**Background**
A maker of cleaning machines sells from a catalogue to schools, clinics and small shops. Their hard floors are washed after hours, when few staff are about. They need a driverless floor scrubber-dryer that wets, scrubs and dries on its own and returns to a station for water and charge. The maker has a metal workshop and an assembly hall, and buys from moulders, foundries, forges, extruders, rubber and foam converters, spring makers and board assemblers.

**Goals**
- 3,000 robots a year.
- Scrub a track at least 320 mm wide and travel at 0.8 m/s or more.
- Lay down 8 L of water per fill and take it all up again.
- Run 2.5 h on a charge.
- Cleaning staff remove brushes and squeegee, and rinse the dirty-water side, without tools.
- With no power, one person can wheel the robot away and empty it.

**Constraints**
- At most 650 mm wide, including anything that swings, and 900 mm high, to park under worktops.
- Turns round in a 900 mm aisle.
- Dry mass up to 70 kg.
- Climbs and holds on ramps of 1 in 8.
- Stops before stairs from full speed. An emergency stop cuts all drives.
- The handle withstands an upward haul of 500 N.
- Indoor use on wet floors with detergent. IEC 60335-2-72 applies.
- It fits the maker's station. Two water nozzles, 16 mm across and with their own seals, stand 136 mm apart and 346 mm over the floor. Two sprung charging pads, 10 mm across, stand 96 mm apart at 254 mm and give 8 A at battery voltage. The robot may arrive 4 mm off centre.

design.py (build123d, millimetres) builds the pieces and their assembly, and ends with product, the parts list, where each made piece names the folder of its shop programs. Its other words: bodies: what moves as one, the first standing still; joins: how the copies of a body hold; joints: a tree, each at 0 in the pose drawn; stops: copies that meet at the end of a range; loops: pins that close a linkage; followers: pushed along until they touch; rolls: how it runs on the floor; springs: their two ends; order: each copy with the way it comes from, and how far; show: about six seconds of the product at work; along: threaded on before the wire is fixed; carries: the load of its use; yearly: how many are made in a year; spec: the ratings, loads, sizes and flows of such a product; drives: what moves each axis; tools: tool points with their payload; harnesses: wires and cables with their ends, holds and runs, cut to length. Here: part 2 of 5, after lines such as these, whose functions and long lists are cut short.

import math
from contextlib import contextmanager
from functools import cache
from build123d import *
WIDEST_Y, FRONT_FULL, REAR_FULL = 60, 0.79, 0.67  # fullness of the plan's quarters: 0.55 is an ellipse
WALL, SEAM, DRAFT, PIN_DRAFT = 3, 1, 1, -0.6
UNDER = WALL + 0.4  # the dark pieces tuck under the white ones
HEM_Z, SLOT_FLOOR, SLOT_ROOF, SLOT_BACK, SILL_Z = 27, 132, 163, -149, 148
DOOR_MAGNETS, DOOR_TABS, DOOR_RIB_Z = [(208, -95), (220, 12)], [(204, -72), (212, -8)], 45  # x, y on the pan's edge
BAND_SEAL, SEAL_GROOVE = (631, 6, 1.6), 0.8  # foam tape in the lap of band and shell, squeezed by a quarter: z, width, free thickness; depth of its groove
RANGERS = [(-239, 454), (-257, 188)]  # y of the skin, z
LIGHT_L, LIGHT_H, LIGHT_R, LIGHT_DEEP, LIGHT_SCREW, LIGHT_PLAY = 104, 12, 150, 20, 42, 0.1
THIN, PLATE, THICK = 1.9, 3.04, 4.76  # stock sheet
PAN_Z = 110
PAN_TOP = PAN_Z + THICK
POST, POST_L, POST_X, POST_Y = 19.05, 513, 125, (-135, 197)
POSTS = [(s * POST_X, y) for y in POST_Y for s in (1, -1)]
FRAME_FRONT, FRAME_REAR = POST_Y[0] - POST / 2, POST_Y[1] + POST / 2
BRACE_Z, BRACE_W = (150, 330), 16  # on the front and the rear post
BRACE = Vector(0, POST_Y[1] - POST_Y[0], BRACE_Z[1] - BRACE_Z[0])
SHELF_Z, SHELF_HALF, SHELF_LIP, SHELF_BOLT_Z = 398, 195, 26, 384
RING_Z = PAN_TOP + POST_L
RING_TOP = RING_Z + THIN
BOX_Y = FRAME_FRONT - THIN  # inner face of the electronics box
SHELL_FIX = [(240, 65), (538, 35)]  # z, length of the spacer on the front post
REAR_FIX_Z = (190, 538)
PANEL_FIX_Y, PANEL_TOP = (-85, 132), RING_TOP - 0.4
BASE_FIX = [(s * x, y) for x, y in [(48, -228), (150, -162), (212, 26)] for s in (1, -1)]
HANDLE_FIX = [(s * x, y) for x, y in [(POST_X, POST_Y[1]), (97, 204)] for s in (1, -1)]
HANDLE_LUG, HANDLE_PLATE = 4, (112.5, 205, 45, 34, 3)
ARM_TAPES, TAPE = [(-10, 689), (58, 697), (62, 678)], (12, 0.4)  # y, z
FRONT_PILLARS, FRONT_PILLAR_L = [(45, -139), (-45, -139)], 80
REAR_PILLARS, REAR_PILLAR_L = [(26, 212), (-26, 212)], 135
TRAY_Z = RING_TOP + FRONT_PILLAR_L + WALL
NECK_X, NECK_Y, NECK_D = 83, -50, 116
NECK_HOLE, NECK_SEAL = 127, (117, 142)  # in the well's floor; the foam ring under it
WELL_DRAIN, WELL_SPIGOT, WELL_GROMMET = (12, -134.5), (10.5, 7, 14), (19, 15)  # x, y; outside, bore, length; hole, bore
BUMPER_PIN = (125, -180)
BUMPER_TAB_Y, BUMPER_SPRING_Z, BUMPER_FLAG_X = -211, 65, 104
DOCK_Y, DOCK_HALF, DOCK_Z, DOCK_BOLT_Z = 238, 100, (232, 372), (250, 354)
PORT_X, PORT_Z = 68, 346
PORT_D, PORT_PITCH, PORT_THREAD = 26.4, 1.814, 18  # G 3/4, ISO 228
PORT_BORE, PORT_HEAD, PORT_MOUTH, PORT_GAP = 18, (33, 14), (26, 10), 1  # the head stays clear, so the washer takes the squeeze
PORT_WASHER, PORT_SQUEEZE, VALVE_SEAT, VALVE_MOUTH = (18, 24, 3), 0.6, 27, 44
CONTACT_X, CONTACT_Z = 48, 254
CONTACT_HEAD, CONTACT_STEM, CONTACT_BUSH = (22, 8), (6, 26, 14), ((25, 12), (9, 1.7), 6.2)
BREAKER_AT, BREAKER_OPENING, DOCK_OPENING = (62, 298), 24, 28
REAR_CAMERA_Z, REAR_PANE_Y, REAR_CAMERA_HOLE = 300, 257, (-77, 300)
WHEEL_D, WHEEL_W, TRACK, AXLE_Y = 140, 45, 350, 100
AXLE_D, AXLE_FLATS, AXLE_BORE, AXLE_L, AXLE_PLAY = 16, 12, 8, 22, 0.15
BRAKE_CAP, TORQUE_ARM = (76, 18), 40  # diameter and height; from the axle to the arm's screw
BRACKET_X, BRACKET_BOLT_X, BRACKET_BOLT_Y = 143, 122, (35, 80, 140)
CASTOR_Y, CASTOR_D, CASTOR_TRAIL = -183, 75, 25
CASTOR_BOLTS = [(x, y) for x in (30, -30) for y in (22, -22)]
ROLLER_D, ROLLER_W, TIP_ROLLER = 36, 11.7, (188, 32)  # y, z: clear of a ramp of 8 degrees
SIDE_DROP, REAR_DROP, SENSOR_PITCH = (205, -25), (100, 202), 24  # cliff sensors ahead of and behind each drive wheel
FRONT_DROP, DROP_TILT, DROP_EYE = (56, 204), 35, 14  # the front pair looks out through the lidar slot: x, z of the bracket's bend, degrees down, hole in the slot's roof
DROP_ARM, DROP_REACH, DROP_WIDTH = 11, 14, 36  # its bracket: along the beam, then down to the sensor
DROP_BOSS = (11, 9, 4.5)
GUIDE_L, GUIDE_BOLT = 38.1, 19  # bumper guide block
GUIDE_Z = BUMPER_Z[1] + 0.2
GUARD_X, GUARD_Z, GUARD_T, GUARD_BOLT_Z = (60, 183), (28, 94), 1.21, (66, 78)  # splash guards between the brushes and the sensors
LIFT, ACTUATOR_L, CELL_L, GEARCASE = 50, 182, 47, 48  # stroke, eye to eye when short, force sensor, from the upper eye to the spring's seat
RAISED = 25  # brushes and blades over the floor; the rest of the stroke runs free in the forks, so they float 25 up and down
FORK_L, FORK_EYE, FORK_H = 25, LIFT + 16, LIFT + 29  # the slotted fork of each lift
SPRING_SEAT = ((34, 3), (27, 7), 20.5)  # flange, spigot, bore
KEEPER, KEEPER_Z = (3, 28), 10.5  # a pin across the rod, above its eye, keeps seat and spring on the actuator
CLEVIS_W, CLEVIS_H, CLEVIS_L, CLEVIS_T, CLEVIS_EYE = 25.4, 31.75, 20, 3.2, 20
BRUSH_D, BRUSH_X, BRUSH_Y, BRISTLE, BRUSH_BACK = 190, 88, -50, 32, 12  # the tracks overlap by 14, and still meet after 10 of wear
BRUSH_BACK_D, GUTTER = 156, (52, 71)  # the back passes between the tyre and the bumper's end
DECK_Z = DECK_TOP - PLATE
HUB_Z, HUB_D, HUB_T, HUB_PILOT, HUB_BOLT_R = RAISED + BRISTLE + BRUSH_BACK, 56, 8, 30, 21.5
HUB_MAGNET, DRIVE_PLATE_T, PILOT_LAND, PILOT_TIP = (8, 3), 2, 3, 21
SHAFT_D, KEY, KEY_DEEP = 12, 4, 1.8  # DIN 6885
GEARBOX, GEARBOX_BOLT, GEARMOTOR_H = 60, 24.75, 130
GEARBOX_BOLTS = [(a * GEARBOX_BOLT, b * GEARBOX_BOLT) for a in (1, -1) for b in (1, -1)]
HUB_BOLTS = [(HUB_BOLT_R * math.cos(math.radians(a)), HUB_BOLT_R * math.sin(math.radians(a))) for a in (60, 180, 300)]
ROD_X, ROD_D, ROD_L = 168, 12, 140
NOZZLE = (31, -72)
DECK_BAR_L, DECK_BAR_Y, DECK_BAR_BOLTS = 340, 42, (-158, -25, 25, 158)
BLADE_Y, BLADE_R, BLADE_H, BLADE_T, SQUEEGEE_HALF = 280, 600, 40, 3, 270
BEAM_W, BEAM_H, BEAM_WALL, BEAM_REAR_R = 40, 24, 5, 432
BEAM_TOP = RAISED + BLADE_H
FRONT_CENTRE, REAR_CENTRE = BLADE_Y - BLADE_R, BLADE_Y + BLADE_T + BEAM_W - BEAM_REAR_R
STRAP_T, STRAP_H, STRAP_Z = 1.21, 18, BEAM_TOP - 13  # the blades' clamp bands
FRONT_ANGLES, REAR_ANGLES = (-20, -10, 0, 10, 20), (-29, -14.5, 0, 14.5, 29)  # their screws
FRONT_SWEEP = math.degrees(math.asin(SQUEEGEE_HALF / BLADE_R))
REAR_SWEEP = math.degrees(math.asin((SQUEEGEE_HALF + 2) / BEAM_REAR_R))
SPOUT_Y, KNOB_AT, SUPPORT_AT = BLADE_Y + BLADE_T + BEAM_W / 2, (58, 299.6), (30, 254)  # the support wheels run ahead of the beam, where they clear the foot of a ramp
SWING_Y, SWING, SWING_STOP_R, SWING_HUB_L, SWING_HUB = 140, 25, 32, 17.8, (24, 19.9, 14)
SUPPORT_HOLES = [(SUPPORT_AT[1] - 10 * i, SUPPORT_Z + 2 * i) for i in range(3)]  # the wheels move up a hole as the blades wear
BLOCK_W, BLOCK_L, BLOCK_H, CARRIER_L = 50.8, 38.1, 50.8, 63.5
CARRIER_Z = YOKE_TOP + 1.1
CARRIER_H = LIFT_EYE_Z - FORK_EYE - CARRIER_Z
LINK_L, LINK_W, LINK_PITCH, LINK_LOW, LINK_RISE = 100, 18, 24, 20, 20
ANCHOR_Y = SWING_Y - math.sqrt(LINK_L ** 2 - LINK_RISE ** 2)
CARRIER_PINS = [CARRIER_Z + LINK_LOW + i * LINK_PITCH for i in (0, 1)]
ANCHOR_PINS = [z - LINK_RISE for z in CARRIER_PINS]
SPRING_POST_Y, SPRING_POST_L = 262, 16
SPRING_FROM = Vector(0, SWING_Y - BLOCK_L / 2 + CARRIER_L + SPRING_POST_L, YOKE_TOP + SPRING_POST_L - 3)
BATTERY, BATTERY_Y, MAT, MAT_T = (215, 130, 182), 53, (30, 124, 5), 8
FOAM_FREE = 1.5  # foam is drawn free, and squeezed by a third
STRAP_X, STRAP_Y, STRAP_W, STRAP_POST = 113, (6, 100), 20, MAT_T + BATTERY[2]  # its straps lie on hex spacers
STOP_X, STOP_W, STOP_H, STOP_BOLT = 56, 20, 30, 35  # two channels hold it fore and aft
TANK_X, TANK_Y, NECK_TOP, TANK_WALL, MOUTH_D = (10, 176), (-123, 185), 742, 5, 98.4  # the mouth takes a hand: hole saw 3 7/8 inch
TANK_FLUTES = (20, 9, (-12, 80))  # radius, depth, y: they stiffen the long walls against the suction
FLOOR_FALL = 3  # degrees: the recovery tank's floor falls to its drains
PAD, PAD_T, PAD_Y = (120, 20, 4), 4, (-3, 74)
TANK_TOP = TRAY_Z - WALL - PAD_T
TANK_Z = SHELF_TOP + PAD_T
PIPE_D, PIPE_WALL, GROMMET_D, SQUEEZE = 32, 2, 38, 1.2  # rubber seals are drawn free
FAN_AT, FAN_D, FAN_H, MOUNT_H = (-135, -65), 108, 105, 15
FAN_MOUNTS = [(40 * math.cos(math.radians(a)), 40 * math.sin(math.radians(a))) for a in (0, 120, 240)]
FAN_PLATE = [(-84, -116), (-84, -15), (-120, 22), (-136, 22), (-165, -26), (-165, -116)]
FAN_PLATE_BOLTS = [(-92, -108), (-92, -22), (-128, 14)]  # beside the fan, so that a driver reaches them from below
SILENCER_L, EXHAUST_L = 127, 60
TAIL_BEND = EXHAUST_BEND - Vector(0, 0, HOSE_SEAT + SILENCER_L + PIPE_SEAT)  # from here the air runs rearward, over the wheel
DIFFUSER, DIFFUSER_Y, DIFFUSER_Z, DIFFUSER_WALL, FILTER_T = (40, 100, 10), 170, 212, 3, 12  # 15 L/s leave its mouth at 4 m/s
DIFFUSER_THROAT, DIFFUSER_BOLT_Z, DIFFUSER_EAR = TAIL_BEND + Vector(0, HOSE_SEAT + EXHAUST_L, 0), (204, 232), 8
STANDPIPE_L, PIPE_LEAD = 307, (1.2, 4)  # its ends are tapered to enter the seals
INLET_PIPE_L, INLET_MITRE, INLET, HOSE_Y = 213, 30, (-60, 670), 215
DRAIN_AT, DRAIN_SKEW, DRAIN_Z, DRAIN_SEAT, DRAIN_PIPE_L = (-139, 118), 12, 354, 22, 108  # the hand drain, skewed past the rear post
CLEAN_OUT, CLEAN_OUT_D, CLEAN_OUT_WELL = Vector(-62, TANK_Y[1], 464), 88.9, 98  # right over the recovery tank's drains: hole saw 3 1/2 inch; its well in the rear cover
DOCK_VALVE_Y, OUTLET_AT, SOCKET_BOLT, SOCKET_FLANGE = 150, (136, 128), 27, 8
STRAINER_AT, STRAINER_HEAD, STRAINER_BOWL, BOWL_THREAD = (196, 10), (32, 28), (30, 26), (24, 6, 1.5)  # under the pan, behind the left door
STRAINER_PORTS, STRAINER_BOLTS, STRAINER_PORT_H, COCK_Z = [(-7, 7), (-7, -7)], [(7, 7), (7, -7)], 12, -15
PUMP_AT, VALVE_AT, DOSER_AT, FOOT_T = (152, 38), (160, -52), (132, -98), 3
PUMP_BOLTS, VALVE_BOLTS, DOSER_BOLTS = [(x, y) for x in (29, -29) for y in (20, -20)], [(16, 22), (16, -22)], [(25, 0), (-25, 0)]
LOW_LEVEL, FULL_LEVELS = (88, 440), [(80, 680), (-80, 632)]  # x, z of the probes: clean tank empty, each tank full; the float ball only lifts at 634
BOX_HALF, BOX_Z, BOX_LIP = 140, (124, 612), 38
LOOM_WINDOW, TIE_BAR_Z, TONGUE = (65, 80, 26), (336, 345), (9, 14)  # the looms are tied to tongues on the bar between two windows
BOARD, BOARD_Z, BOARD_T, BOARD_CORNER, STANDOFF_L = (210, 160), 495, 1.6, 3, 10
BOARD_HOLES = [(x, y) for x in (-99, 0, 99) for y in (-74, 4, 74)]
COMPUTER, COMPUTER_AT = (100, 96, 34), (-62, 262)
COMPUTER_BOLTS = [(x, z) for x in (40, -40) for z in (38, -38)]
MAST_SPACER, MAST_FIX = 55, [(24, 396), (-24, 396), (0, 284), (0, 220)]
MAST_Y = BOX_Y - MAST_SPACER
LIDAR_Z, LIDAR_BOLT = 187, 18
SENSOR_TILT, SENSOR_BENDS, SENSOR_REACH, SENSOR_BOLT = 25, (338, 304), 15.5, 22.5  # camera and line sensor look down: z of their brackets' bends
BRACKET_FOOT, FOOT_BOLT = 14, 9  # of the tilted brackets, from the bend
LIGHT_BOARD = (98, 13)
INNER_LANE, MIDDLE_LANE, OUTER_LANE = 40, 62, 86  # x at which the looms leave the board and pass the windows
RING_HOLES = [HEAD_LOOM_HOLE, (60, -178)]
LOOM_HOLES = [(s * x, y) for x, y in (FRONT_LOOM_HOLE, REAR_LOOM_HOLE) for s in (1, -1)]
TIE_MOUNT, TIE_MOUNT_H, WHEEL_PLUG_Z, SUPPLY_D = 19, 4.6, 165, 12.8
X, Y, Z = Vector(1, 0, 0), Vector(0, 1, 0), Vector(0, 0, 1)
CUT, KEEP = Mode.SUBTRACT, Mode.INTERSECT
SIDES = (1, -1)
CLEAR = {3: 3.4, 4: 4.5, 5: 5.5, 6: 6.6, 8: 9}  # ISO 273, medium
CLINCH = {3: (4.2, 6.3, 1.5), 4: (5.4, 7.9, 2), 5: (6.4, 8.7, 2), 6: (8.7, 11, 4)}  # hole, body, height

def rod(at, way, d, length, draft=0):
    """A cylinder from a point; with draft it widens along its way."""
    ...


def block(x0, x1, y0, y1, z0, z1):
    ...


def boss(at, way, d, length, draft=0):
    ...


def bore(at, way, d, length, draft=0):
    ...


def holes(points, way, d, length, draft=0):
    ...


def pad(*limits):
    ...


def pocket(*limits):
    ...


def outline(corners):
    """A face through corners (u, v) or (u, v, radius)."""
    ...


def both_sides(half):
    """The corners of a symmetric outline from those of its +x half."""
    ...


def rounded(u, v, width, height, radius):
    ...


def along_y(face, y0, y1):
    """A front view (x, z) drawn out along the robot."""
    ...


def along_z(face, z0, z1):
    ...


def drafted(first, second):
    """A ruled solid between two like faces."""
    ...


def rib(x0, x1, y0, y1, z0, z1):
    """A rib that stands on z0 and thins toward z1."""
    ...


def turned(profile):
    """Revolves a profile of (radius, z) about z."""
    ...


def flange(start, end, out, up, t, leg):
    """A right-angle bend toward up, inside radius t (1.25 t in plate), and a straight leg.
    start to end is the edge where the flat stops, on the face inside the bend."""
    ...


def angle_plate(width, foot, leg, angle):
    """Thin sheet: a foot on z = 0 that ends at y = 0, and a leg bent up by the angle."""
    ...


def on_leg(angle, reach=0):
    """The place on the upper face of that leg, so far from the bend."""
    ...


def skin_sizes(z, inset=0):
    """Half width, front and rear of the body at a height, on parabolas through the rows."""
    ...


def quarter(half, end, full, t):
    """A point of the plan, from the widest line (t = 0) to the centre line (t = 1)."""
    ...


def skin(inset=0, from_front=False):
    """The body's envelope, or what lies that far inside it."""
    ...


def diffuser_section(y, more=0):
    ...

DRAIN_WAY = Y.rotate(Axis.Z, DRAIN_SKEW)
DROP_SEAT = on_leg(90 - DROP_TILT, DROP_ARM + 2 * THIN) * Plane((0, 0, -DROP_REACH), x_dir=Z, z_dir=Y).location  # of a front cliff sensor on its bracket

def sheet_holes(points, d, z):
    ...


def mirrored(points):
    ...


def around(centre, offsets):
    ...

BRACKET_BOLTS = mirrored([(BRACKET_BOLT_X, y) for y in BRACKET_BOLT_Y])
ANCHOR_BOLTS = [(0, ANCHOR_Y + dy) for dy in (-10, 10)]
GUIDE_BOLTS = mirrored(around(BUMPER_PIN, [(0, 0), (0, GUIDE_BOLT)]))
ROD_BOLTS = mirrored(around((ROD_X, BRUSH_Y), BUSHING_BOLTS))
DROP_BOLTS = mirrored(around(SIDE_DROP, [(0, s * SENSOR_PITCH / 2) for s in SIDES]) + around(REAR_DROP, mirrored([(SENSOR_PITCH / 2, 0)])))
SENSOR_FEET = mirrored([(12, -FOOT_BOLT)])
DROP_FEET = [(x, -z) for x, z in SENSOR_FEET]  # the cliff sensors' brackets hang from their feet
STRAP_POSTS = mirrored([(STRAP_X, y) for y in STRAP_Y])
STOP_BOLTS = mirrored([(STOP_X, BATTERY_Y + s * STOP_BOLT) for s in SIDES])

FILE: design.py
def make_pan():
    (front_x, front_y), (rear_x, _) = DOOR_MAGNETS
    edge = both_sides([(92, -240, 30), (front_x, front_y - 10, 8), (front_x, front_y + 10, 10), (rear_x, -48, 20), (rear_x, 40, 5), (149, 40, 5), (149, 214, 12)])
    with BuildPart() as pan:
        with BuildSketch(Plane.XY.offset(PAN_Z)):
            add(outline(edge))
            with Locations(*mirrored([(BRUSH_X, BRUSH_Y)])):
                RectangleRounded(GEARBOX + 8, GEARBOX + 8, 6, mode=CUT)
            add(rounded(0, -63, 84, 68, 6), mode=CUT)  # deck actuator, its spring seat and the feed hoses
            add(rounded(STRAINER_AT[0] + STRAINER_PORTS[0][0], STRAINER_AT[1], 13, 27, 6), mode=CUT)
            add(outline(both_sides([(22, 66, 5), (22, 42, 5), (43, 42, 5), (43, 190, 8)])), mode=CUT)  # squeegee links
            for at, turn in [(SIDE_DROP, 0), (REAR_DROP, 90)]:  # the cliff sensors are plugged on the dry side
                with Locations(*mirrored([at])):
                    RectangleRounded(DROP_BOSS[0] + 1, DROP_BOSS[1] + 1, 1.5, rotation=turn, mode=CUT)
        extrude(amount=THICK)
        sheet_holes(POSTS + BRACKET_BOLTS + ANCHOR_BOLTS, CLEAR[6], PAN_Z)
        sheet_holes(around((0, CASTOR_Y), CASTOR_BOLTS), CLINCH[6][0], PAN_Z)
        sheet_holes(GUIDE_BOLTS, CLEAR[5], PAN_Z)
        sheet_holes(BASE_FIX, 5.2, PAN_Z)
        sheet_holes(mirrored([(ROD_X, BRUSH_Y)]), ROD_D + 2, PAN_Z)
        sheet_holes(ROD_BOLTS, 4, PAN_Z)
        sheet_holes(DROP_BOLTS, 3, PAN_Z)
        sheet_holes(STRAP_POSTS + STOP_BOLTS, 5, PAN_Z)
        sheet_holes(around(STRAINER_AT, STRAINER_BOLTS), CLEAR[4], PAN_Z)
        sheet_holes([WELL_DRAIN], 10, PAN_Z)
        sheet_holes(LOOM_HOLES, 26, PAN_Z)
    return pan.part


def axle_slot():
    return Face(Wire.make_circle(AXLE_D / 2 + AXLE_PLAY)) & Face.make_rect(AXLE_FLATS + AXLE_PLAY, 30)


def make_left_wheel_bracket():
    bend, (y0, y1), axle_z = 1.25 * THICK, (BRACKET_BOLT_Y[0] - 13, BRACKET_BOLT_Y[-1] + 15), WHEEL_D / 2
    knee = PAN_Z - THICK - bend
    with BuildPart() as bracket:
        add(along_z(outline([(104, y0, 5), (BRACKET_X - bend, y0), (BRACKET_X - bend, y1), (104, y1, 8)]), PAN_Z - THICK, PAN_Z))
        flange((BRACKET_X - bend, y0, PAN_Z - THICK), (BRACKET_X - bend, y1, PAN_Z - THICK), X, -Z, THICK, 2)
        with BuildSketch(Plane.YZ.offset(BRACKET_X)):
            add(outline([(y0, knee), (y0, 85, 3), (42, 85, 5), (72, 46, 15), (140, 46, 20), (180, 21, 8), (199, 21, 8), (199, 43, 8), (y1, 78, 15), (y1, knee)]))
            add(Pos(AXLE_Y, axle_z) * axle_slot(), mode=CUT)
            with Locations(TIP_ROLLER, (AXLE_Y + TORQUE_ARM, axle_z)):
                Circle(3, mode=CUT)
        extrude(amount=THICK, dir=X)
        sheet_holes(BRACKET_BOLTS[:3], CLINCH[6][0], PAN_Z - THICK)
        sheet_holes([(STRAP_X, STRAP_Y[1])], 7, PAN_Z - THICK)  # room for a spacer's stud
    return bracket.part


def make_right_wheel_bracket():
    with BuildPart() as bracket:
        add(make_left_wheel_bracket().mirror(Plane.YZ))
    return bracket.part


def make_torque_arm():
    """It takes the motor's reaction from the axle's flats to a screw, and is the axle nut's seat."""
    with BuildPart() as arm:
        with BuildSketch():
            add(outline([(-17, -18, 15), (TORQUE_ARM + 9, -9, 8), (TORQUE_ARM + 9, 9, 8), (-17, 18, 15)]))
            add(axle_slot(), mode=CUT)
            with Locations((TORQUE_ARM, 0)):
                Circle(3.1, mode=CUT)
        extrude(amount=THICK)
    return arm.part


def make_drop_bracket():
    knee = Plane(on_leg(90 - DROP_TILT, DROP_ARM))
    with BuildPart() as bracket:
        angle_plate(DROP_WIDTH, BRACKET_FOOT, DROP_ARM, 90 - DROP_TILT)
        flange(*[knee.from_local_coords((s * DROP_WIDTH / 2, 0, -THIN)) for s in SIDES], knee.y_dir, -knee.z_dir, THIN, DROP_REACH + 6)
        sheet_holes(SENSOR_FEET, CLINCH[3][0], 0)
        add([DROP_SEAT * rod((0, s * SENSOR_PITCH / 2, 0), -Z, CLINCH[3][0], THIN) for s in SIDES], mode=CUT)
        add(DROP_SEAT * along_z(rounded(0, 0, DROP_BOSS[0] + 1, DROP_BOSS[1] + 1, 1.5), -THIN, 0), mode=CUT)
    return bracket.part


FRONT_POST_TAPS, REAR_POST_TAPS = [z for z, _ in SHELL_FIX], [*REAR_FIX_Z, *DOCK_BOLT_Z, *DIFFUSER_BOLT_Z]


def post_holes(taps, brace_z):
    """Holes of sawn pieces: mouth, way in, size, depth, and whether it is tapped."""
    return [((0, 0, 0), Z, 6, 16, True), ((0, 0, POST_L), -Z, 6, 16, True), ((0, -POST / 2, SHELF_BOLT_Z - PAN_TOP), Y, CLEAR[5], POST, False),
            ((-POST / 2, 0, brace_z - PAN_TOP), X, 5, POST, True), *[((0, -POST / 2, z - PAN_TOP), Y, 5, POST, True) for z in taps]]


FRONT_POST_HOLES, REAR_POST_HOLES = map(post_holes, (FRONT_POST_TAPS, REAR_POST_TAPS), BRACE_Z)
PITCH = {3: 0.5, 4: 0.7, 5: 0.8, 6: 1, 8: 1.25, 10: 1.5}


def drilled(hole_list):
    """Cuts each hole; a tapped one has its tap drill three pitches deeper, with the drill's point."""
    for mouth, way, d, depth, tapped in hole_list:
        core, deep = ((d - PITCH[d]) / 2, depth + 3 * PITCH[d]) if tapped else (d / 2, depth)
        steps = [(core, depth), (core, deep)] if tapped else []
        shape = Solid.revolve(Plane.XZ * outline([(0, 0), (d / 2, 0), (d / 2, depth), *steps, (0, deep + 0.6 * core)]), 360, Axis.Z)
        add(Plane(Vector(mouth), z_dir=way) * shape, mode=CUT)


def sawn(width, depth, length, hole_list):
    with BuildPart() as bar:
        with BuildSketch():
            Rectangle(width, depth)
        extrude(amount=length)
        drilled(hole_list)
    return bar.part


def make_front_post():
    return sawn(POST, POST, POST_L, FRONT_POST_HOLES)


def make_rear_post():
    return sawn(POST, POST, POST_L, REAR_POST_HOLES)


def make_brace():
    with BuildPart() as brace:
        with BuildSketch():
            SlotCenterToCenter(BRACE.length, BRACE_W)
            with Locations(*mirrored([(BRACE.length / 2, 0)])):
                Circle(CLEAR[5] / 2, mode=CUT)
        extrude(amount=THICK)
    return brace.part


def make_handle_plate():
    """It clamps a foot of the handle's liner over most of its face."""
    with BuildPart() as plate:
        with BuildSketch():
            add(rounded(*HANDLE_PLATE))
            with Locations(*HANDLE_FIX[::2]):
                Circle(CLEAR[6] / 2, mode=CUT)
        extrude(amount=THICK)
    return plate.part


SHELF_FRONT, SHELF_REAR = POST_Y[0] + POST / 2, POST_Y[1] - POST / 2
TANK_SOCKETS = [OUTLET_AT, *mirrored([(PORT_X, DOCK_VALVE_Y)])]
FLANGE_BOLTS = [*[p for at in TANK_SOCKETS for p in around(at, mirrored([(SOCKET_BOLT, 0)]))],
                *around(DRAIN_AT, [(s * SOCKET_BOLT * DRAIN_WAY.Y, -s * SOCKET_BOLT * DRAIN_WAY.X) for s in SIDES])]
UNIT_BOLTS = around(PUMP_AT, PUMP_BOLTS) + around(VALVE_AT, VALVE_BOLTS) + around(DOSER_AT, DOSER_BOLTS)
SHELF_NUTS = FLANGE_BOLTS + UNIT_BOLTS + FAN_PLATE_BOLTS  # all that hangs under the shelf is screwed from below, and comes off with the tanks in place


def make_shelf():
    half, front, rear, leg, wide = SHELF_HALF - 2 * THIN, SHELF_FRONT + 2 * THIN, SHELF_REAR - 2 * THIN, SHELF_LIP - 2 * THIN, 150
    with BuildPart() as shelf:
        with BuildSketch(Plane.XY.offset(SHELF_Z)):
            add(outline(both_sides([(wide, front), (170, front + 4), (half, -100), (half, 146), (wide, rear)])))
        extrude(amount=THIN)
        flange((-wide, front, SHELF_Z), (wide, front, SHELF_Z), -Y, -Z, THIN, leg)
        flange((-wide, rear, SHELF_Z), (wide, rear, SHELF_Z), Y, -Z, THIN, leg)
        for s in SIDES:
            flange((s * half, -100, SHELF_Z), (s * half, 146, SHELF_Z), X * s, -Z, THIN, leg)
        holes([(s * POST_X, -200, SHELF_BOLT_Z) for s in SIDES], Y, CLINCH[5][0], 400)
        holes([(-200, y, SHELF_BOLT_Z) for y in PANEL_FIX_Y], X, CLINCH[4][0], 400)
        sheet_holes([*TANK_SOCKETS, FAN_AT, DRAIN_AT], PIPE_D + 3, SHELF_Z)
        sheet_holes(SHELF_NUTS, CLINCH[4][0], SHELF_Z)
        sheet_holes(around(FAN_AT, FAN_MOUNTS), 9, SHELF_Z)  # room for the screw heads on the fan's plate
        sheet_holes([(0, BRUSH_Y), (0, SWING_Y)], CLEAR[6], SHELF_Z)
    return shelf.part


def make_fan_plate():
    with BuildPart() as plate:
        with BuildSketch():
            add(outline([(x, y, 8) for x, y in FAN_PLATE]))
        extrude(amount=THIN)
        sheet_holes([FAN_AT], PIPE_D + 3, 0)
        sheet_holes(FAN_PLATE_BOLTS + around(FAN_AT, FAN_MOUNTS), CLEAR[4], 0)
    return plate.part


def tank_outline(side, more=0):
    (x0, x1), (y0, y1) = TANK_X, TANK_Y
    return outline([(side * (x0 - more), y0 - more, 14 + more), (side * (x1 + more), y0 - more, 70 + more), (side * (x1 + more), y1 + more, 70 + more), (side * (x0 - more), y1 + more, 14 + more)])


def make_top_ring():
    half, front, rear = skin_sizes(RING_TOP, UNDER + WALL + 1)
    edge = [(*quarter(half, front, FRONT_FULL, i / 10), 120) for i in (9, 7, 5, 3, 1)] + [(*quarter(half, rear, REAR_FULL, i / 10), 70) for i in (1, 3, 5, 7)]
    hose_notch = [(INLET[0] + 24, rear - 3, 4), (INLET[0] + 24, 194, 10), (INLET[0] - 23, 194, 10), (INLET[0] - 23, rear - 12, 3)]
    corners = [(round(x), round(y), r) for x, y, r in both_sides(edge)]
    with BuildPart() as ring:
        with BuildSketch(Plane.XY.offset(RING_Z)):
            add(outline(corners[:len(edge)] + [(30, round(rear) - 2, 60)] + hose_notch + corners[len(edge):]))
            add([tank_outline(s, 2) for s in SIDES], mode=CUT)
            add(rounded(FULL_LEVELS[1][0], TANK_Y[0], 26, 34, 4), mode=CUT)  # for the recovery tank's probe
        extrude(amount=THIN)
        sheet_holes(POSTS, CLEAR[6], RING_Z)
        sheet_holes(HANDLE_FIX[2:], CLINCH[6][0], RING_Z)
        sheet_holes(FRONT_PILLARS, CLINCH[5][0], RING_Z)
        sheet_holes(REAR_PILLARS, CLEAR[5], RING_Z)
        sheet_holes(RING_HOLES, 26, RING_Z)
        sheet_holes([WELL_DRAIN], WELL_GROMMET[0], RING_Z)
    return ring.part


def cushion(size, thickness):
    with BuildPart() as strip:
        with BuildSketch():
            RectangleRounded(*size)
        extrude(amount=thickness)
    return strip.part


def make_battery_mat():
    return cushion(MAT, MAT_T * FOAM_FREE)


def make_tank_pad():
    return cushion(PAD, PAD_T)


def make_neck_seal():
    return make_ring(*NECK_SEAL, PAD_T * FOAM_FREE)


def make_battery_strap():
    with BuildPart() as strap:
        with BuildSketch():
            RectangleRounded(2 * STRAP_X + 16, STRAP_W, 6)
            with Locations(*mirrored([(STRAP_X, 0)])):
                Circle(CLEAR[5] / 2, mode=CUT)
        extrude(amount=PLATE)
    return strap.part


def make_battery_stop():
    bend = 1.25 * PLATE
    half = BATTERY[1] / 2 + 0.5 - bend
    with BuildPart() as stop:
        pad(-STOP_W / 2, STOP_W / 2, -half, half, 0, PLATE)
        for s in SIDES:
            flange((-STOP_W / 2, s * half, PLATE), (STOP_W / 2, s * half, PLATE), Y * s, Z, PLATE, STOP_H - PLATE - bend)
        sheet_holes([(0, s * STOP_BOLT) for s in SIDES], CLEAR[5], 0)
    return stop.part


LIDAR_BOLTS = [(s * LIDAR_BOLT, LIDAR_Z) for s in SIDES]


def wall_holes(points, d, y):
    holes([(x, y - 1, z) for x, z in points], Y, d, 6)


def make_electronics_box():
    half, (low, top) = BOX_HALF - 2 * THIN, BOX_Z
    x, width, height = LOOM_WINDOW
    with BuildPart() as box:
        with BuildSketch(Plane.XZ.offset(-FRAME_FRONT)):  # its wings close the back of the lidar slot
            add(outline(both_sides([(half, low, 4), (half, SLOT_FLOOR + 1, 3), (202, SLOT_FLOOR + 1, 3), (200, 172, 5), (half, 184, 8), (half, top, 6)])))
            with Locations(*mirrored([(x, TIE_BAR_Z[0] - height / 2), (x, TIE_BAR_Z[1] + height / 2)])):
                RectangleRounded(width, height, 6, mode=CUT)
        extrude(amount=THIN, dir=-Y)
        for s in SIDES:
            pad(s * half, s * (half + 2), BOX_Y, FRAME_FRONT, 205, top - 22)
            for lane in (INNER_LANE, MIDDLE_LANE, OUTER_LANE):
                x0, x1, root = s * lane - TONGUE[0] / 2, s * lane + TONGUE[0] / 2, TIE_BAR_Z[1] + 2
                pad(x0, x1, BOX_Y, FRAME_FRONT, TIE_BAR_Z[1], root)
                flange((x0, BOX_Y, root), (x1, BOX_Y, root), Z, -Y, THIN, TONGUE[1])
            flange((s * (half + 2), BOX_Y, 205), (s * (half + 2), BOX_Y, top - 22), X * s, -Y, THIN, BOX_LIP - 2 * THIN)
        wall_holes(mirrored([(POST_X, z) for z in (*FRONT_POST_TAPS, SHELF_BOLT_Z)]), CLEAR[5], BOX_Y)
        wall_holes(around((0, BOARD_Z), BOARD_HOLES), 4.2, BOX_Y)
        wall_holes(around(COMPUTER_AT, COMPUTER_BOLTS) + LIDAR_BOLTS, CLEAR[4], BOX_Y)
        wall_holes(MAST_FIX, CLINCH[5][0], BOX_Y)
    return box.part


RANGER_BOLT = 8
MAST_BOLTS = mirrored([(RANGER_BOLT, z) for _, z in RANGERS] + around(FRONT_DROP, DROP_FEET)) + [p for z in SENSOR_BENDS for p in around((0, z), SENSOR_FEET)]


def make_sensor_mast():
    wing, low, top = FRONT_DROP[0] + DROP_WIDTH / 2, FRONT_DROP[1] - 1, FRONT_DROP[1] + BRACKET_FOOT  # a wing for each cliff sensor
    with BuildPart() as mast:
        with BuildSketch(Plane.XZ.offset(-MAST_Y)):
            add(outline(both_sides([(17, 173, 4), (17, low, 4), (wing, low, 3), (wing, top, 3), (34, top, 8), (17, 234, 8),
                                    (17, 280, 15), (33, 296, 8), (33, 412, 8), (16, 428, 15), (16, 468, 4)])))
        extrude(amount=PLATE, dir=-Y)
        wall_holes(MAST_FIX, CLEAR[5], MAST_Y - PLATE)
        wall_holes([(0, BOARD_Z + BOARD_HOLES[0][1])], 7, MAST_Y - PLATE)  # the key reaches the board's screw
        wall_holes(MAST_BOLTS, CLEAR[3], MAST_Y - PLATE)
    return mast.part


def make_sensor_bracket():
    with BuildPart() as bracket:
        angle_plate(2 * SENSOR_BOLT + 10, BRACKET_FOOT, SENSOR_REACH + 5.5, SENSOR_TILT)
        sheet_holes(SENSOR_FEET, CLINCH[3][0], 0)
        add([on_leg(SENSOR_TILT, SENSOR_REACH) * rod((s * SENSOR_BOLT, 0, 0), -Z, CLEAR[3], THIN) for s in SIDES], mode=CUT)
    return bracket.part


def make_dock_panel():
    (low, top), inner, x = DOCK_Z, DOCK_Y - THIN, DOCK_HALF - 2 * THIN
    with BuildPart() as panel:
        pad(-x, x, inner, DOCK_Y, low, top)
        for s in SIDES:
            flange((s * x, inner, low), (s * x, inner, top), X * s, -Y, THIN, inner - FRAME_REAR - 3 * THIN)
            flange((s * DOCK_HALF, FRAME_REAR + 2 * THIN, low), (s * DOCK_HALF, FRAME_REAR + 2 * THIN, top), -Y, X * s, THIN, 33)
        wall_holes(mirrored([(POST_X, z) for z in DOCK_BOLT_Z]), CLEAR[5], FRAME_REAR)
        wall_holes(mirrored([(PORT_X, PORT_Z)]), 28, inner)
        wall_holes(mirrored([(CONTACT_X, CONTACT_Z)]), 9.3, inner)
        wall_holes([BREAKER_AT], 12.3, inner)
        wall_holes(mirrored([(SENSOR_BOLT, REAR_CAMERA_Z)]), CLEAR[3], inner)
        wall_holes([REAR_CAMERA_HOLE], 26, inner)
    return panel.part


def make_contact():
    (head, high), (stem, length, _) = CONTACT_HEAD, CONTACT_STEM
    with BuildPart() as contact:
        turned([(0, -length), (stem / 2 - 0.7, -length), (stem / 2, 0.7 - length), (stem / 2, 0), (head / 2, 0), (head / 2, high - 1), (head / 2 - 1, high), (0, high)])
    return contact.part


def make_contact_bush():
    (outside, length), (spigot, reach), inside = CONTACT_BUSH
    with BuildPart() as bush:
        turned([(inside / 2, -reach), (spigot / 2, -reach), (spigot / 2, 0), (outside / 2, 0), (outside / 2, length), (inside / 2, length)])
    return bush.part


PORT_L = DOCK_Y + PORT_GAP - DOCK_VALVE_Y - VALVE_SEAT - PORT_WASHER[2] + PORT_SQUEEZE


def make_water_port():
    inner, r, (head, high), (mouth, deep) = PORT_BORE / 2, PORT_D / 2, PORT_HEAD, PORT_MOUTH
    with BuildPart() as port:
        turned([(inner, -PORT_L), (r - 1, -PORT_L), (r, 1 - PORT_L), (r, 0), (head / 2, 0), (head / 2, high - 1), (head / 2 - 1, high), (mouth / 2, high), (inner, high - deep)])
    return port.part


GUIDE_H, GUIDE_PIN_Y = PAN_Z - GUIDE_Z, POST / 2 - GUIDE_L / 2
GUIDE_HOLES = [((0, GUIDE_PIN_Y, 0), Z, 6, 13, True), ((0, -GUIDE_L / 2, BUMPER_SPRING_Z - GUIDE_Z), Y, 8.5, 2.5, False),
               *[((0, GUIDE_PIN_Y + dy, GUIDE_H), -Z, 5, 11, True) for dy in (0, GUIDE_BOLT)],
               *[((-POST / 2, GUIDE_PIN_Y + dy, 27), X, 3, POST, True) for dy in (2, 14)],
               *[((0, GUIDE_L / 2, z - GUIDE_Z), -Y, 4, 9, True) for z in GUARD_BOLT_Z]]


def make_bumper_guide():
    return sawn(POST, GUIDE_L, GUIDE_H, GUIDE_HOLES)


def make_splash_guard():
    (x0, x1), (z0, z1) = GUARD_X, GUARD_Z
    with BuildPart() as guard:
        with BuildSketch():
            add(outline([(x0, z0, 8), (x1, z0, 8), (x1, z1, 8), (x0, z1, 8)]))
            with Locations(*[(BUMPER_PIN[0], z) for z in GUARD_BOLT_Z]):
                Circle(CLEAR[4] / 2, mode=CUT)
        extrude(amount=GUARD_T)
    return guard.part


# ================================================================ brush deck
DECK_BOLTS = [(x, BRUSH_Y + s * DECK_BAR_Y) for s in SIDES for x in DECK_BAR_BOLTS]
DECK_BAR_HOLES = [((0, -POST / 2, DECK_BAR_L / 2 + x), Y, 5, POST, True) for x in DECK_BAR_BOLTS]


def make_deck_bar():
    """Two of them keep the deck flat, so that its rods stay square in their bushings."""
    return sawn(POST, POST, DECK_BAR_L, DECK_BAR_HOLES)

def make_deck_plate():
    with BuildPart() as plate:
        with BuildSketch(Plane.XY.offset(DECK_Z)):
            with Locations(*mirrored([(BRUSH_X, BRUSH_Y)])):
                Circle(BRUSH_BACK_D / 2 + 2)
            with Locations((0, BRUSH_Y)):
                RectangleRounded(2 * ROD_X + 24, 2 * DECK_BAR_Y + 20, 10)
        extrude(amount=PLATE)
        sheet_holes(mirrored([(BRUSH_X, BRUSH_Y)]), 26.3, DECK_Z)
        sheet_holes(mirrored(around((BRUSH_X, BRUSH_Y), GEARBOX_BOLTS)) + DECK_BOLTS, CLEAR[5], DECK_Z)
        sheet_holes([(x, BRUSH_Y) for x in (-ROD_X, 0, ROD_X)], CLEAR[6], DECK_Z)
        sheet_holes(mirrored([NOZZLE]), 6, DECK_Z)
    return plate.part


HUB_POCKETS = [((-x, -y, 0), Z, HUB_MAGNET[0] + 0.1, HUB_MAGNET[1], False) for x, y in HUB_BOLTS]


def make_brush_hub():
    r, pilot, rim = SHAFT_D / 2, HUB_PILOT / 2 - 0.1, HUB_D / 2
    with BuildPart() as hub:
        turned([(r, -BRUSH_BACK), (PILOT_TIP / 2, -BRUSH_BACK), (pilot, -PILOT_LAND), (pilot, 0), (rim, 0), (rim, HUB_T), (r, HUB_T)])
        pocket(0, r + KEY_DEEP, -KEY / 2, KEY / 2, -BRUSH_BACK, HUB_T)
        holes([(x, y, 0) for x, y in HUB_BOLTS], Z, 5, HUB_T)
        drilled(HUB_POCKETS)
    return hub.part


CLEVIS_SECTION = both_sides([(CLEVIS_W / 2, 0), (CLEVIS_W / 2, CLEVIS_H), (CLEVIS_W / 2 - CLEVIS_T, CLEVIS_H), (CLEVIS_W / 2 - CLEVIS_T, CLEVIS_T)])


def make_clevis():
    with BuildPart() as clevis:
        with BuildSketch(Plane.XZ):
            add(outline(CLEVIS_SECTION))
        extrude(amount=CLEVIS_L / 2, both=True)
        bore((0, 0, 0), Z, CLEAR[6], CLEVIS_T)
        bore((-CLEVIS_W / 2, 0, CLEVIS_EYE), X, 6.1, CLEVIS_W)
    return clevis.part


# ================================================================ squeegee
def link_pin_holes(heights, y=0):
    return [((s * BLOCK_W / 2, y, z), X * -s, 6, 12.5, True) for z in heights for s in SIDES]


ANCHOR_HOLES = link_pin_holes([z - PAN_Z + BLOCK_H for z in ANCHOR_PINS]) + [((0, y - ANCHOR_Y, BLOCK_H), -Z, 6, 15, True) for _, y in ANCHOR_BOLTS]
STOP_PIN, PIVOT = Vector(SWING_STOP_R, 0).rotate(Axis.Z, 90 - SWING), Y * (BLOCK_L - CARRIER_L) / 2
CARRIER_HOLES = link_pin_holes([z - CARRIER_Z for z in CARRIER_PINS], PIVOT.Y) + [
    (PIVOT, Z, 10, 18.5, True), (PIVOT + Z * CARRIER_H, -Z, 6, 12, True), (PIVOT + STOP_PIN, Z, 6, 12.5, True), ((0, CARRIER_L / 2, SPRING_FROM.Z - CARRIER_Z), -Y, 4, 8.5, True)]


def make_link_anchor():
    return sawn(BLOCK_W, BLOCK_L, BLOCK_H, ANCHOR_HOLES)


def make_carrier():
    return sawn(BLOCK_W, CARRIER_L, CARRIER_H, CARRIER_HOLES)


def make_lift_fork():
    """Deck and squeegee hang at the top of the slots; on the floor they float in them, under their springs."""
    x = CLEVIS_W / 2 - 2 * THIN
    with BuildPart() as fork:
        pad(-x, x, -FORK_L / 2, FORK_L / 2, 0, THIN)
        for s in SIDES:
            flange((s * x, -FORK_L / 2, THIN), (s * x, FORK_L / 2, THIN), X * s, Z, THIN, FORK_H - 2 * THIN)
        bore((0, 0, 0), Z, CLEAR[6], THIN)
        with BuildSketch(Plane.YZ):
            with Locations((0, FORK_EYE - LIFT / 2)):
                SlotOverall(LIFT + 6.06, 6.3, rotation=90)
        extrude(amount=CLEVIS_W, both=True, mode=CUT)
    return fork.part


def make_spring_seat():
    """It lies on a fork's cheeks, round the actuator's rod."""
    (outside, t), (spigot, high), inside = SPRING_SEAT
    with BuildPart() as seat:
        turned([(inside / 2, 0), (outside / 2, 0), (outside / 2, t), (spigot / 2, t), (spigot / 2, t + high - 1), (spigot / 2 - 1, t + high), (inside / 2, t + high)])
    return seat.part


def make_link():
    with BuildPart() as link:
        with BuildSketch():
            SlotCenterToCenter(LINK_L, LINK_W)
            with Locations((-LINK_L / 2, 0), (LINK_L / 2, 0)):
                Circle(5, mode=CUT)
        extrude(amount=THICK)
    return link.part


def make_yoke():
    x, y0, y1 = SUPPORT_AT[0] - 2.25 * THICK, SUPPORT_HOLES[-1][0] - 9, SUPPORT_HOLES[0][0] + 9
    with BuildPart() as yoke:
        with BuildSketch(Plane.XY.offset(BEAM_TOP)):
            add(outline(both_sides([(20, SWING_Y - 22, 16), (38, SWING_Y + 16, 20), (38, SWING_Y + 38, 15), (x, SWING_Y + 66, 30), (x, y1 + 8, 6),
                                    (76, 286, 8), (76, 312, 6), (26, 336, 8)])))
            with Locations((0, SWING_Y)):
                Circle(SWING_HUB[1] / 2 + 0.2, mode=CUT)
                SlotArc(Edge.make_circle(SWING_STOP_R, start_angle=90 - 2 * SWING + 0.5, end_angle=90 - 0.5), 8.6, mode=CUT)
        extrude(amount=THICK)
        for s in SIDES:
            flange((s * x, y0, BEAM_TOP), (s * x, y1, BEAM_TOP), X * s, -Z, THICK, 22)
        holes([(-100, y, z) for y, z in SUPPORT_HOLES], X, 6, 200)
        sheet_holes([(0, SPOUT_Y)], 42, BEAM_TOP)
        sheet_holes([(0, SPRING_POST_Y)], 4, BEAM_TOP)
        sheet_holes(mirrored([KNOB_AT]), CLEAR[8], BEAM_TOP)
    return yoke.part


def make_swing_hub():
    r, spigot, inner = (d / 2 for d in SWING_HUB)
    with BuildPart() as hub:
        turned([(inner, -SWING_HUB_L), (r, -SWING_HUB_L), (r, -THICK), (spigot, -THICK), (spigot, -0.5), (spigot - 0.5, 0), (inner, 0)])
    return hub.part


def crescent(less, half):
    """The beam's plan between its two arcs."""
    front, rear = BLADE_R + BLADE_T + less, BEAM_REAR_R - less
    a, b = FRONT_CENTRE + math.sqrt(front ** 2 - half ** 2), REAR_CENTRE + math.sqrt(rear ** 2 - (half + 2) ** 2)
    return Face(Wire([Edge.make_three_point_arc((-half, a), (0, FRONT_CENTRE + front), (half, a)), Edge.make_line((half, a), (half + 2, b)),
                      Edge.make_three_point_arc((half + 2, b), (0, REAR_CENTRE + rear), (-half - 2, b)), Edge.make_line((-half - 2, b), (-half, a))]))


def make_squeegee_beam(as_cast=False):
    foot, roof = BEAM_TOP - BEAM_H, BEAM_TOP - 4
    channel, tips = [drafted(Plane.XY.offset(foot) * crescent(wall - 0.4, half), Plane.XY.offset(roof) * crescent(wall, half - 0.5)) for wall, half in [(BEAM_WALL, 236), (3, 266)]]
    middle = drafted(*[Pos(0, 260, z) * Face.make_rect(width, 200) for z, width in [(foot - 1, 449), (roof + 1, 450)]])
    with BuildPart() as beam:
        add(drafted(Plane.XY.offset(foot) * crescent(-0.15, SQUEEGEE_HALF), Plane.XY.offset(BEAM_TOP) * crescent(0.15, SQUEEGEE_HALF - 0.5)))
        add(channel - [rod((x, y, BEAM_TOP - 12), Z, 14, 10, 2) for x, y in mirrored([KNOB_AT])], mode=CUT)  # suction channel
        add(tips - middle, mode=CUT)
        boss((0, SPOUT_Y, BEAM_TOP), Z, PIPE_D, 24, -0.6)  # hose spout
        bore((0, SPOUT_Y, roof), Z, 26, 28, -DRAFT)
        holes([(x, y, foot) for x, y in mirrored([KNOB_AT])], Z, 6 if as_cast else 8, BEAM_H)
        if not as_cast:
            add([rod(p, -out, 4, STRAP_T + BLADE_T + BEAM_WALL + 0.5) for p, out in BLADE_SCREWS], mode=CUT)
    return beam.part


def radial(angle):
    return Y.rotate(Axis.Z, -angle)


BLADE_SCREWS = [(Vector(0, FRONT_CENTRE, STRAP_Z) + radial(a) * (BLADE_R - STRAP_T), -radial(a)) for a in FRONT_ANGLES] + [
    (Vector(0, REAR_CENTRE, STRAP_Z) + radial(a) * (BEAM_REAR_R + BLADE_T + STRAP_T), radial(a)) for a in REAR_ANGLES]
NOTCH_ANGLES, NOTCH = (-12, -7.2, -2.4, 2.4, 7.2, 12), (5, 7)  # water passes under the front blade
# strips bent to the beam: centre, inner radius, thickness, foot, height, half angle, angles of the holes
FRONT_BLADE = (FRONT_CENTRE, BLADE_R, BLADE_T, RAISED, BLADE_H - 0.5, FRONT_SWEEP, FRONT_ANGLES)
REAR_BLADE = (REAR_CENTRE, BEAM_REAR_R, BLADE_T, RAISED, BLADE_H - 0.5, REAR_SWEEP, REAR_ANGLES)
FRONT_STRAP = (FRONT_CENTRE, BLADE_R - STRAP_T, STRAP_T, STRAP_Z - STRAP_H / 2, STRAP_H, FRONT_SWEEP - 1, FRONT_ANGLES)
REAR_STRAP = (REAR_CENTRE, BEAM_REAR_R + BLADE_T, STRAP_T, STRAP_Z - STRAP_H / 2, STRAP_H, REAR_SWEEP - 1, REAR_ANGLES)


def bent_strip(centre, radius, t, foot, height, sweep, angles, notches=()):
    with BuildPart() as strip:
        with BuildSketch(Plane((0, centre, foot), x_dir=radial(sweep), z_dir=radial(sweep).cross(Z))):
            with Locations((radius + t / 2, height / 2)):
                Rectangle(t, height)
        revolve(axis=Axis((0, centre, 0), Z), revolution_arc=2 * sweep)
        add([rod(Vector(0, centre, STRAP_Z) + radial(a) * (radius - 1), radial(a), CLEAR[4], t + 2) for a in angles], mode=CUT)
        for a in notches:
            add(Pos(0, centre, foot) * Rot(0, 0, a) * block(-NOTCH[0] / 2, NOTCH[0] / 2, radius - 1, radius + t + 1, 0, NOTCH[1]), mode=CUT)
    return strip.part


def make_front_blade():
    return bent_strip(*FRONT_BLADE, NOTCH_ANGLES)


def make_rear_blade():
    return bent_strip(*REAR_BLADE)


def make_front_clamp_band():
    return bent_strip(*FRONT_STRAP)


def make_rear_clamp_band():
    return bent_strip(*REAR_STRAP)


def make_roller():  # a moulded wheel: hub, web and crowned rim
    r, w = ROLLER_D / 2, ROLLER_W / 2
    half = [(4.1, w), (7, w), (7.2, 1.5), (r - 3.2, 1.5), (r - 3, w - 0.5), (r - 0.8, w - 0.5), (r - 0.1, w - 1.5)]
    with BuildPart() as roller:
        turned(half + [(r, 0)] + [(a, -b) for a, b in half[::-1]])
    return roller.part


# ================================================================ tanks and pipes
def tank_floor(side):
    """The plane of the tank's underside."""
    return Plane((0, DOCK_VALVE_Y, TANK_Z), x_dir=X, z_dir=Z.rotate(Axis.X, -FLOOR_FALL * (side < 0)))


def tank_body(side, inset=0):
    """The tank's outside, or what lies that far inside it."""
    with BuildPart() as body:
        with BuildSketch(Plane.XY.offset(TANK_TOP - inset)):
            add(tank_outline(side, -inset))
        extrude(amount=SHELF_Z - TANK_TOP)
        split(bisect_by=tank_floor(side).offset(inset))
        bottom, *_, top = body.faces().sort_by(Axis.Z)
        fillet(bottom.edges() + top.edges(), 12 - inset)
        radius, deep, places = TANK_FLUTES
        holes([(side * x, y, SHELF_Z) for x in (TANK_X[0] + deep - radius, TANK_X[1] - deep + radius) for y in places], Z, 2 * (radius + inset), TANK_TOP - SHELF_Z)
        r, root = NECK_D / 2 - inset, TANK_TOP - inset
        neck = outline([(0, root - 1), (r + 2 + inset, root - 1), (r + 2 + inset, root), (r, root, 1.5 + inset), (r, NECK_TOP - inset, 7 - inset), (0, NECK_TOP - inset)])
        add(Pos(side * NECK_X, NECK_Y) * Solid.revolve(Plane.XZ * neck, 360, Axis.Z))
    return body.part


def floor_ports(side):
    """Mouth, way in and size of each hole."""
    floor, places = tank_floor(side), [OUTLET_AT] if side > 0 else [FAN_AT, DRAIN_AT]
    return [(floor.intersect(Axis((x, y, 0), Z)), floor.z_dir, GROMMET_D) for x, y in [(side * PORT_X, DOCK_VALVE_Y), *places]]


def probe_ports(side):
    walls = [(FULL_LEVELS[side < 0], TANK_Y[0], Y)] + [(LOW_LEVEL, TANK_Y[1], -Y)] * (side > 0)
    return [((x, y, z), way, 16) for (x, z), y, way in walls]


def tank_ports(side):
    """The clean tank breathes and overflows through its neck, into the drained well."""
    overflow, inlet = ((NECK_X - NECK_D / 2, NECK_Y, TRAY_Z + 8), X, 10), ((INLET[0], TANK_Y[1], INLET[1]), -Y, GROMMET_D)
    return floor_ports(side) + probe_ports(side) + [overflow if side > 0 else inlet]


def tank(side):
    with BuildPart() as shell:
        add(tank_body(side))
        add(tank_body(side, TANK_WALL), mode=CUT)
        bore((side * NECK_X, NECK_Y, NECK_TOP), -Z, MOUTH_D, TANK_WALL + 1)
        add([rod(p, way, d, TANK_WALL + 1) for p, way, d in tank_ports(side)], mode=CUT)
        if side < 0:
            bore(CLEAN_OUT, -Y, CLEAN_OUT_D, 2 * TANK_WALL)
    return shell.part


def make_clean_tank():
    return tank(1)


def make_recovery_tank():
    return tank(-1)


def make_tank_cap():
    r = NECK_D / 2 - SQUEEZE  # stretched over the neck
    with BuildPart() as cover:
        turned([(0, 0), (r, 0, 3), (r, -13), (r + 2, -15), (r + 6, -15), (r + 6, -12), (r + 4.2, -12), (r + 4, 6, 6), (0, 6)])
        add(rib(-22, 22, -2.2, 2.2, 6, 18))
    return cover.part


def pipe(length, mitre=0):
    with BuildPart() as tube:
        with BuildSketch():
            Circle(PIPE_D / 2)
            Circle(PIPE_D / 2 - PIPE_WALL, mode=CUT)
        extrude(amount=length + PIPE_D)
        split(bisect_by=Plane((0, 0, length), z_dir=Z.rotate(Axis.Y, -mitre)), keep=Keep.BOTTOM)
    return tube.part


def tapered_pipe(length):
    r, inner, (less, lead) = PIPE_D / 2, PIPE_D / 2 - PIPE_WALL, PIPE_LEAD
    with BuildPart() as tube:
        turned([(inner, 0), (r - less, 0), (r, lead), (r, length - lead), (r - less, length), (inner, length)])
    return tube.part


def make_standpipe():
    return tapered_pipe(STANDPIPE_L)


def make_exhaust_pipe():
    return pipe(EXHAUST_L)


def diffuser_flare(more=0):
    x, y, z = DIFFUSER_THROAT
    size = PIPE_D + 2 * more + 0.8
    return drafted(Plane.XZ.offset(-y - DIFFUSER_WALL) * rounded(x, z, size, size, 11 + more), diffuser_section(DIFFUSER_Y, more))


def make_diffuser():
    """It slows the fan's air and lets it out level at the right rear corner, well above the wet floor."""
    wall, mouth, (low, top) = DIFFUSER_WALL, DIFFUSER_Y + FILTER_T, DIFFUSER_BOLT_Z
    root, tip, seats = TAIL_BEND.X + DIFFUSER[0] / 2 + 1, DIFFUSER_EAR - POST_X, [Vector(-POST_X, SHELF_REAR, z) for z in DIFFUSER_BOLT_Z]
    with BuildPart() as diffuser:
        add(diffuser_flare(wall))
        add(drafted(diffuser_section(DIFFUSER_Y, wall), diffuser_section(mouth, wall - 0.2)))
        boss(DIFFUSER_THROAT + Y * wall, -Y, PIPE_D + 2 * wall + 0.5, 18 + wall, PIN_DRAFT)
        add(along_y(outline([(root, low - 20), (tip, low - DIFFUSER_EAR, 5), (tip, top + DIFFUSER_EAR, 5), (root, top + 18)]), DIFFUSER_Y, DIFFUSER_Y + WALL))
        add([rod(p, -Y, 11, SHELF_REAR - DIFFUSER_Y - 1, -PIN_DRAFT) for p in seats])
        add([diffuser_flare(), drafted(diffuser_section(DIFFUSER_Y), diffuser_section(mouth, 0.2))], mode=CUT)
        bore(DIFFUSER_THROAT, Y, PIPE_D - 2 * PIPE_WALL, wall)
        bore(DIFFUSER_THROAT, -Y, PIPE_D + 0.05, 18, -PIN_DRAFT)
        holes(seats, -Y, CLEAR[5] + 0.4, SHELF_REAR - DIFFUSER_Y, PIN_DRAFT)
    return diffuser.part


FILTER = (DIFFUSER[0] + 2, DIFFUSER[1] + 2, DIFFUSER[2] + 1)


def make_exhaust_filter():
    """Open-cell foam in the diffuser's mouth: it spreads the air, catches the mist, and pulls out from outside."""
    return cushion(FILTER, FILTER_T)


def make_drain_pipe():
    return pipe(DRAIN_PIPE_L)


def make_inlet_pipe():
    """Its mitred end lies 1 mm from the basket's window."""
    return pipe(INLET_PIPE_L, INLET_MITRE)


# springs: wire, outside, active coils, free and fitted length
BUMPER_SPRING = (0.7, 8, 10, 38, BUMPER_PIN[1] - POST / 2 + 2.5 - BUMPER_TAB_Y)
CENTRING_SPRING = (1.2, 10, 24, 44, SPRING_POST_Y - 3 - SPRING_FROM.Y)
LIFT_SPRING = (2.2, 32, 16, 236, ACTUATOR_L - GEARCASE - FORK_H + FORK_EYE - SPRING_SEAT[0][1])  # round the actuator's tube: 44 N at work


def coil(wire, outside, coils, free, fitted):
    with BuildPart() as spring:
        turned([(outside / 2 - wire, 0), (outside / 2, 0), (outside / 2, fitted), (outside / 2 - wire, fitted)])
    return spring.part


def make_bumper_spring():
    return coil(*BUMPER_SPRING)


def make_centring_spring():
    return coil(*CENTRING_SPRING)


def make_lift_spring():
    return coil(*LIFT_SPRING)


# ================================================================ circuit boards
def bare_board(size, hole_places):
    with BuildPart() as board:
        with BuildSketch():
            RectangleRounded(*size, BOARD_CORNER)
            with Locations(*hole_places):
                Circle(1.6, mode=CUT)
        extrude(amount=BOARD_T)
    return board.part


def make_main_board():
    return bare_board(BOARD, BOARD_HOLES)


def make_light_board():
    return bare_board(LIGHT_BOARD, mirrored([(LIGHT_SCREW, 0)]))


# ================================================================ standard parts
def hexagon(flats, z0, z1):
    return along_z(outline([(flats / math.sqrt(3) * math.cos(k * math.pi / 3), flats / math.sqrt(3) * math.sin(k * math.pi / 3)) for k in range(6)]), z0, z1)


def shank(d, length):
    return [(0, -length), (0.38 * d, -length), (d / 2, 0.12 * d - length), (d / 2, 0)]


def make_cap_screw(d, length):
    head = {3: 5.5, 4: 7, 5: 8.5, 6: 10}[d] / 2
    with BuildPart() as screw:
        turned(shank(d, length) + [(head, 0), (head, 0.9 * d), (0.9 * head, d), (0, d)])
        add(hexagon({3: 2.5, 4: 3, 5: 4, 6: 5}[d], 0.45 * d, d), mode=CUT)
    return screw.part


def make_button_screw(d, length):
    head, high = {3: 5.7, 4: 7.6, 5: 9.5, 6: 10.5}[d] / 2, 0.55 * d
    with BuildPart() as screw:
        turned(shank(d, length) + [(head, 0), (head, 0.15 * high), (0.9 * head, 0.4 * high), (0.5 * head, high), (0, high)])
        add(hexagon({3: 2, 4: 2.5, 5: 3, 6: 4}[d], 0.35 * high, high), mode=CUT)
    return screw.part


def make_tapping_screw(d, length):
    with BuildPart() as screw:
        turned([(0, -length), (0.1 * d, -length), (d / 2, 0.8 * d - length), (d / 2, 0), (0.95 * d, 0), (0.95 * d, 0.48 * d), (0.62 * d, 0.83 * d), (0, 0.83 * d)])
        add([block(-a * d, a * d, -b * d, b * d, 0.38 * d, d) for a, b in [(0.45, 0.1), (0.1, 0.45)]], mode=CUT)
    return screw.part


SHOULDER = {8: (11, 6.5, 5.5), 12: (16, 9, 9)}  # length of the thread, radius and height of the head, as in ISO 7379


def make_shoulder_screw(d, length):
    """z = 0 is the shoulder's end, which bears on the work."""
    reach, head, high = SHOULDER[d]
    with BuildPart() as screw:
        turned(shank(d - 2, reach) + [(d / 2 - 0.02, 0), (d / 2 - 0.02, length), (head, length), (head, length + high - 0.5), (head - 0.5, length + high), (0, length + high)])
        add(hexagon(d / 2, length + high / 2, length + high), mode=CUT)
    return screw.part


def make_nut(d, flats, height):
    with BuildPart() as nut:
        add(hexagon(flats, 0, height))
        bore((0, 0, 0), Z, d, height)
    return nut.part


def make_ring(inside, outside, height, foot=0):
    with BuildPart() as ring:
        turned([(inside / 2, foot), (outside / 2, foot), (outside / 2, foot + height), (inside / 2, foot + height)])
    return ring.part


def make_magnet(d, length):
    with BuildPart() as disc:
        Cylinder(d / 2, length, align=(Align.CENTER, Align.CENTER, Align.MIN))
        chamfer(disc.edges().filter_by(GeomType.CIRCLE), 0.2)
    return disc.part


def make_tape_pad():
    with BuildPart() as dot:
        Cylinder(TAPE[0] / 2, TAPE[1])
    return dot.part


def make_band_seal():
    z, width, thickness = BAND_SEAL
    with BuildPart() as tape:
        add(skin(UNDER - thickness) & block(-300, 300, -300, 0, z, z + width))  # it ends over the side panels, which shed the water outside
        add(skin(UNDER), mode=CUT)
    return tape.part


def make_spring_pin():
    d, length = KEEPER
    with BuildPart() as pin:
        add(make_ring(0.6 * d, d, length))
        pocket(0, d, -0.15, 0.15, 0, length)
    return pin.part


def make_clinch_nut(d):
    hole, body, high = CLINCH[d]
    with BuildPart() as nut:
        turned([(d / 2, -0.9), (hole / 2, -0.9), (hole / 2, 0), (body / 2, 0), (body / 2, high), (d / 2, high)])
    return nut.part


def make_spacer(length):
    with BuildPart() as spacer:
        add(hexagon(8, 0, length))
        boss((0, 0, 0), -Z, 5, 10)
        bore((0, 0, length), -Z, 5, 12)
    return spacer.part


def make_flanged_bush(d, length):
    """Polymer plain bearing; z = 0 is under the flange."""
    with BuildPart() as bush:
        turned([(d / 2 + 0.02, -length), (d / 2 + 1.03, -length), (d / 2 + 1.03, 0), (d / 2 + 3.5, 0), (d / 2 + 3.5, 1), (d / 2 + 0.02, 1)])
    return bush.part


def make_clevis_pin():
    groove = -CLEVIS_W - 0.2
    with BuildPart() as pin:
        turned([(0, -29), (2.5, -29), (3, -28.5), (3, groove - 0.75), (2.5, groove - 0.75), (2.5, groove), (3, groove), (3, 0), (5, 0), (5, 2), (0, 2)])
    return pin.part


def make_e_clip():
    with BuildPart() as clip:
        add(make_ring(5, 11, 0.7))
        pocket(0, 6, -2.05, 2.05, 0, 0.7)
    return clip.part


def make_spring_post():
    with BuildPart() as post:
        turned(shank(4, 7) + [(3, 0), (3, SPRING_POST_L), (0, SPRING_POST_L)])
        bore((-4, 0, SPRING_POST_L - 3), X, 2.5, 8)
    return post.part


def make_knob():
    with BuildPart() as knob:
        turned(shank(8, 16) + [(8, 0), (8, 10), (16, 14), (16, 22, 3), (0, 22)])
        holes([(18 * math.cos(k * math.pi / 3), 18 * math.sin(k * math.pi / 3), 5) for k in range(6)], Z, 10, 20)
    return knob.part


def make_tie_mount():
    """The loom lies along x."""
    with BuildPart() as mount:
        add(along_z(rounded(0, 0, TIE_MOUNT, TIE_MOUNT, 2), 0, 1.2))
        pad(-4.5, 4.5, -2.5, 2.5, 1.2, TIE_MOUNT_H)
        pocket(-2.7, 2.7, -2.5, 2.5, 1.2, TIE_MOUNT_H - 1.2)
    return mount.part


def make_grommet(hole, inside, wall):
    """z = 0 is the face that it is pushed in from."""
    r, i = hole / 2, inside / 2
    with BuildPart() as grommet:
        turned([(i, -1), (i + 1.5, -2.5), (r + 3, -2.5), (r + 3, 0), (r, 0), (r, wall), (r + 0.8, wall), (r - 0.8, wall + 3), (i, wall + 3)])
    return grommet.part


def make_o_ring(inside, cord):
    with BuildPart() as ring:
        Torus((inside + cord) / 2, cord / 2)
    return ring.part


PLUGS = {"XT90": (21, 10, 10), "Mini-Fit 2x2": (9.6, 9.6, 9), "Mini-Fit 2x3": (13.8, 9.6, 9), "Micro-Fit 2x1": (6.9, 6.9, 6), "Micro-Fit 2x2": (6.9, 6.9, 6),
         "Micro-Fit 2x3": (9.9, 6.9, 6), "JST PH 2": (5.8, 4.5, 4.5), "JST PH 3": (7.8, 4.5, 4.5), "USB-A": (12.5, 5, 12), "USB-C": (8.6, 2.8, 6.5), "SMA": (8, 8, 4)}
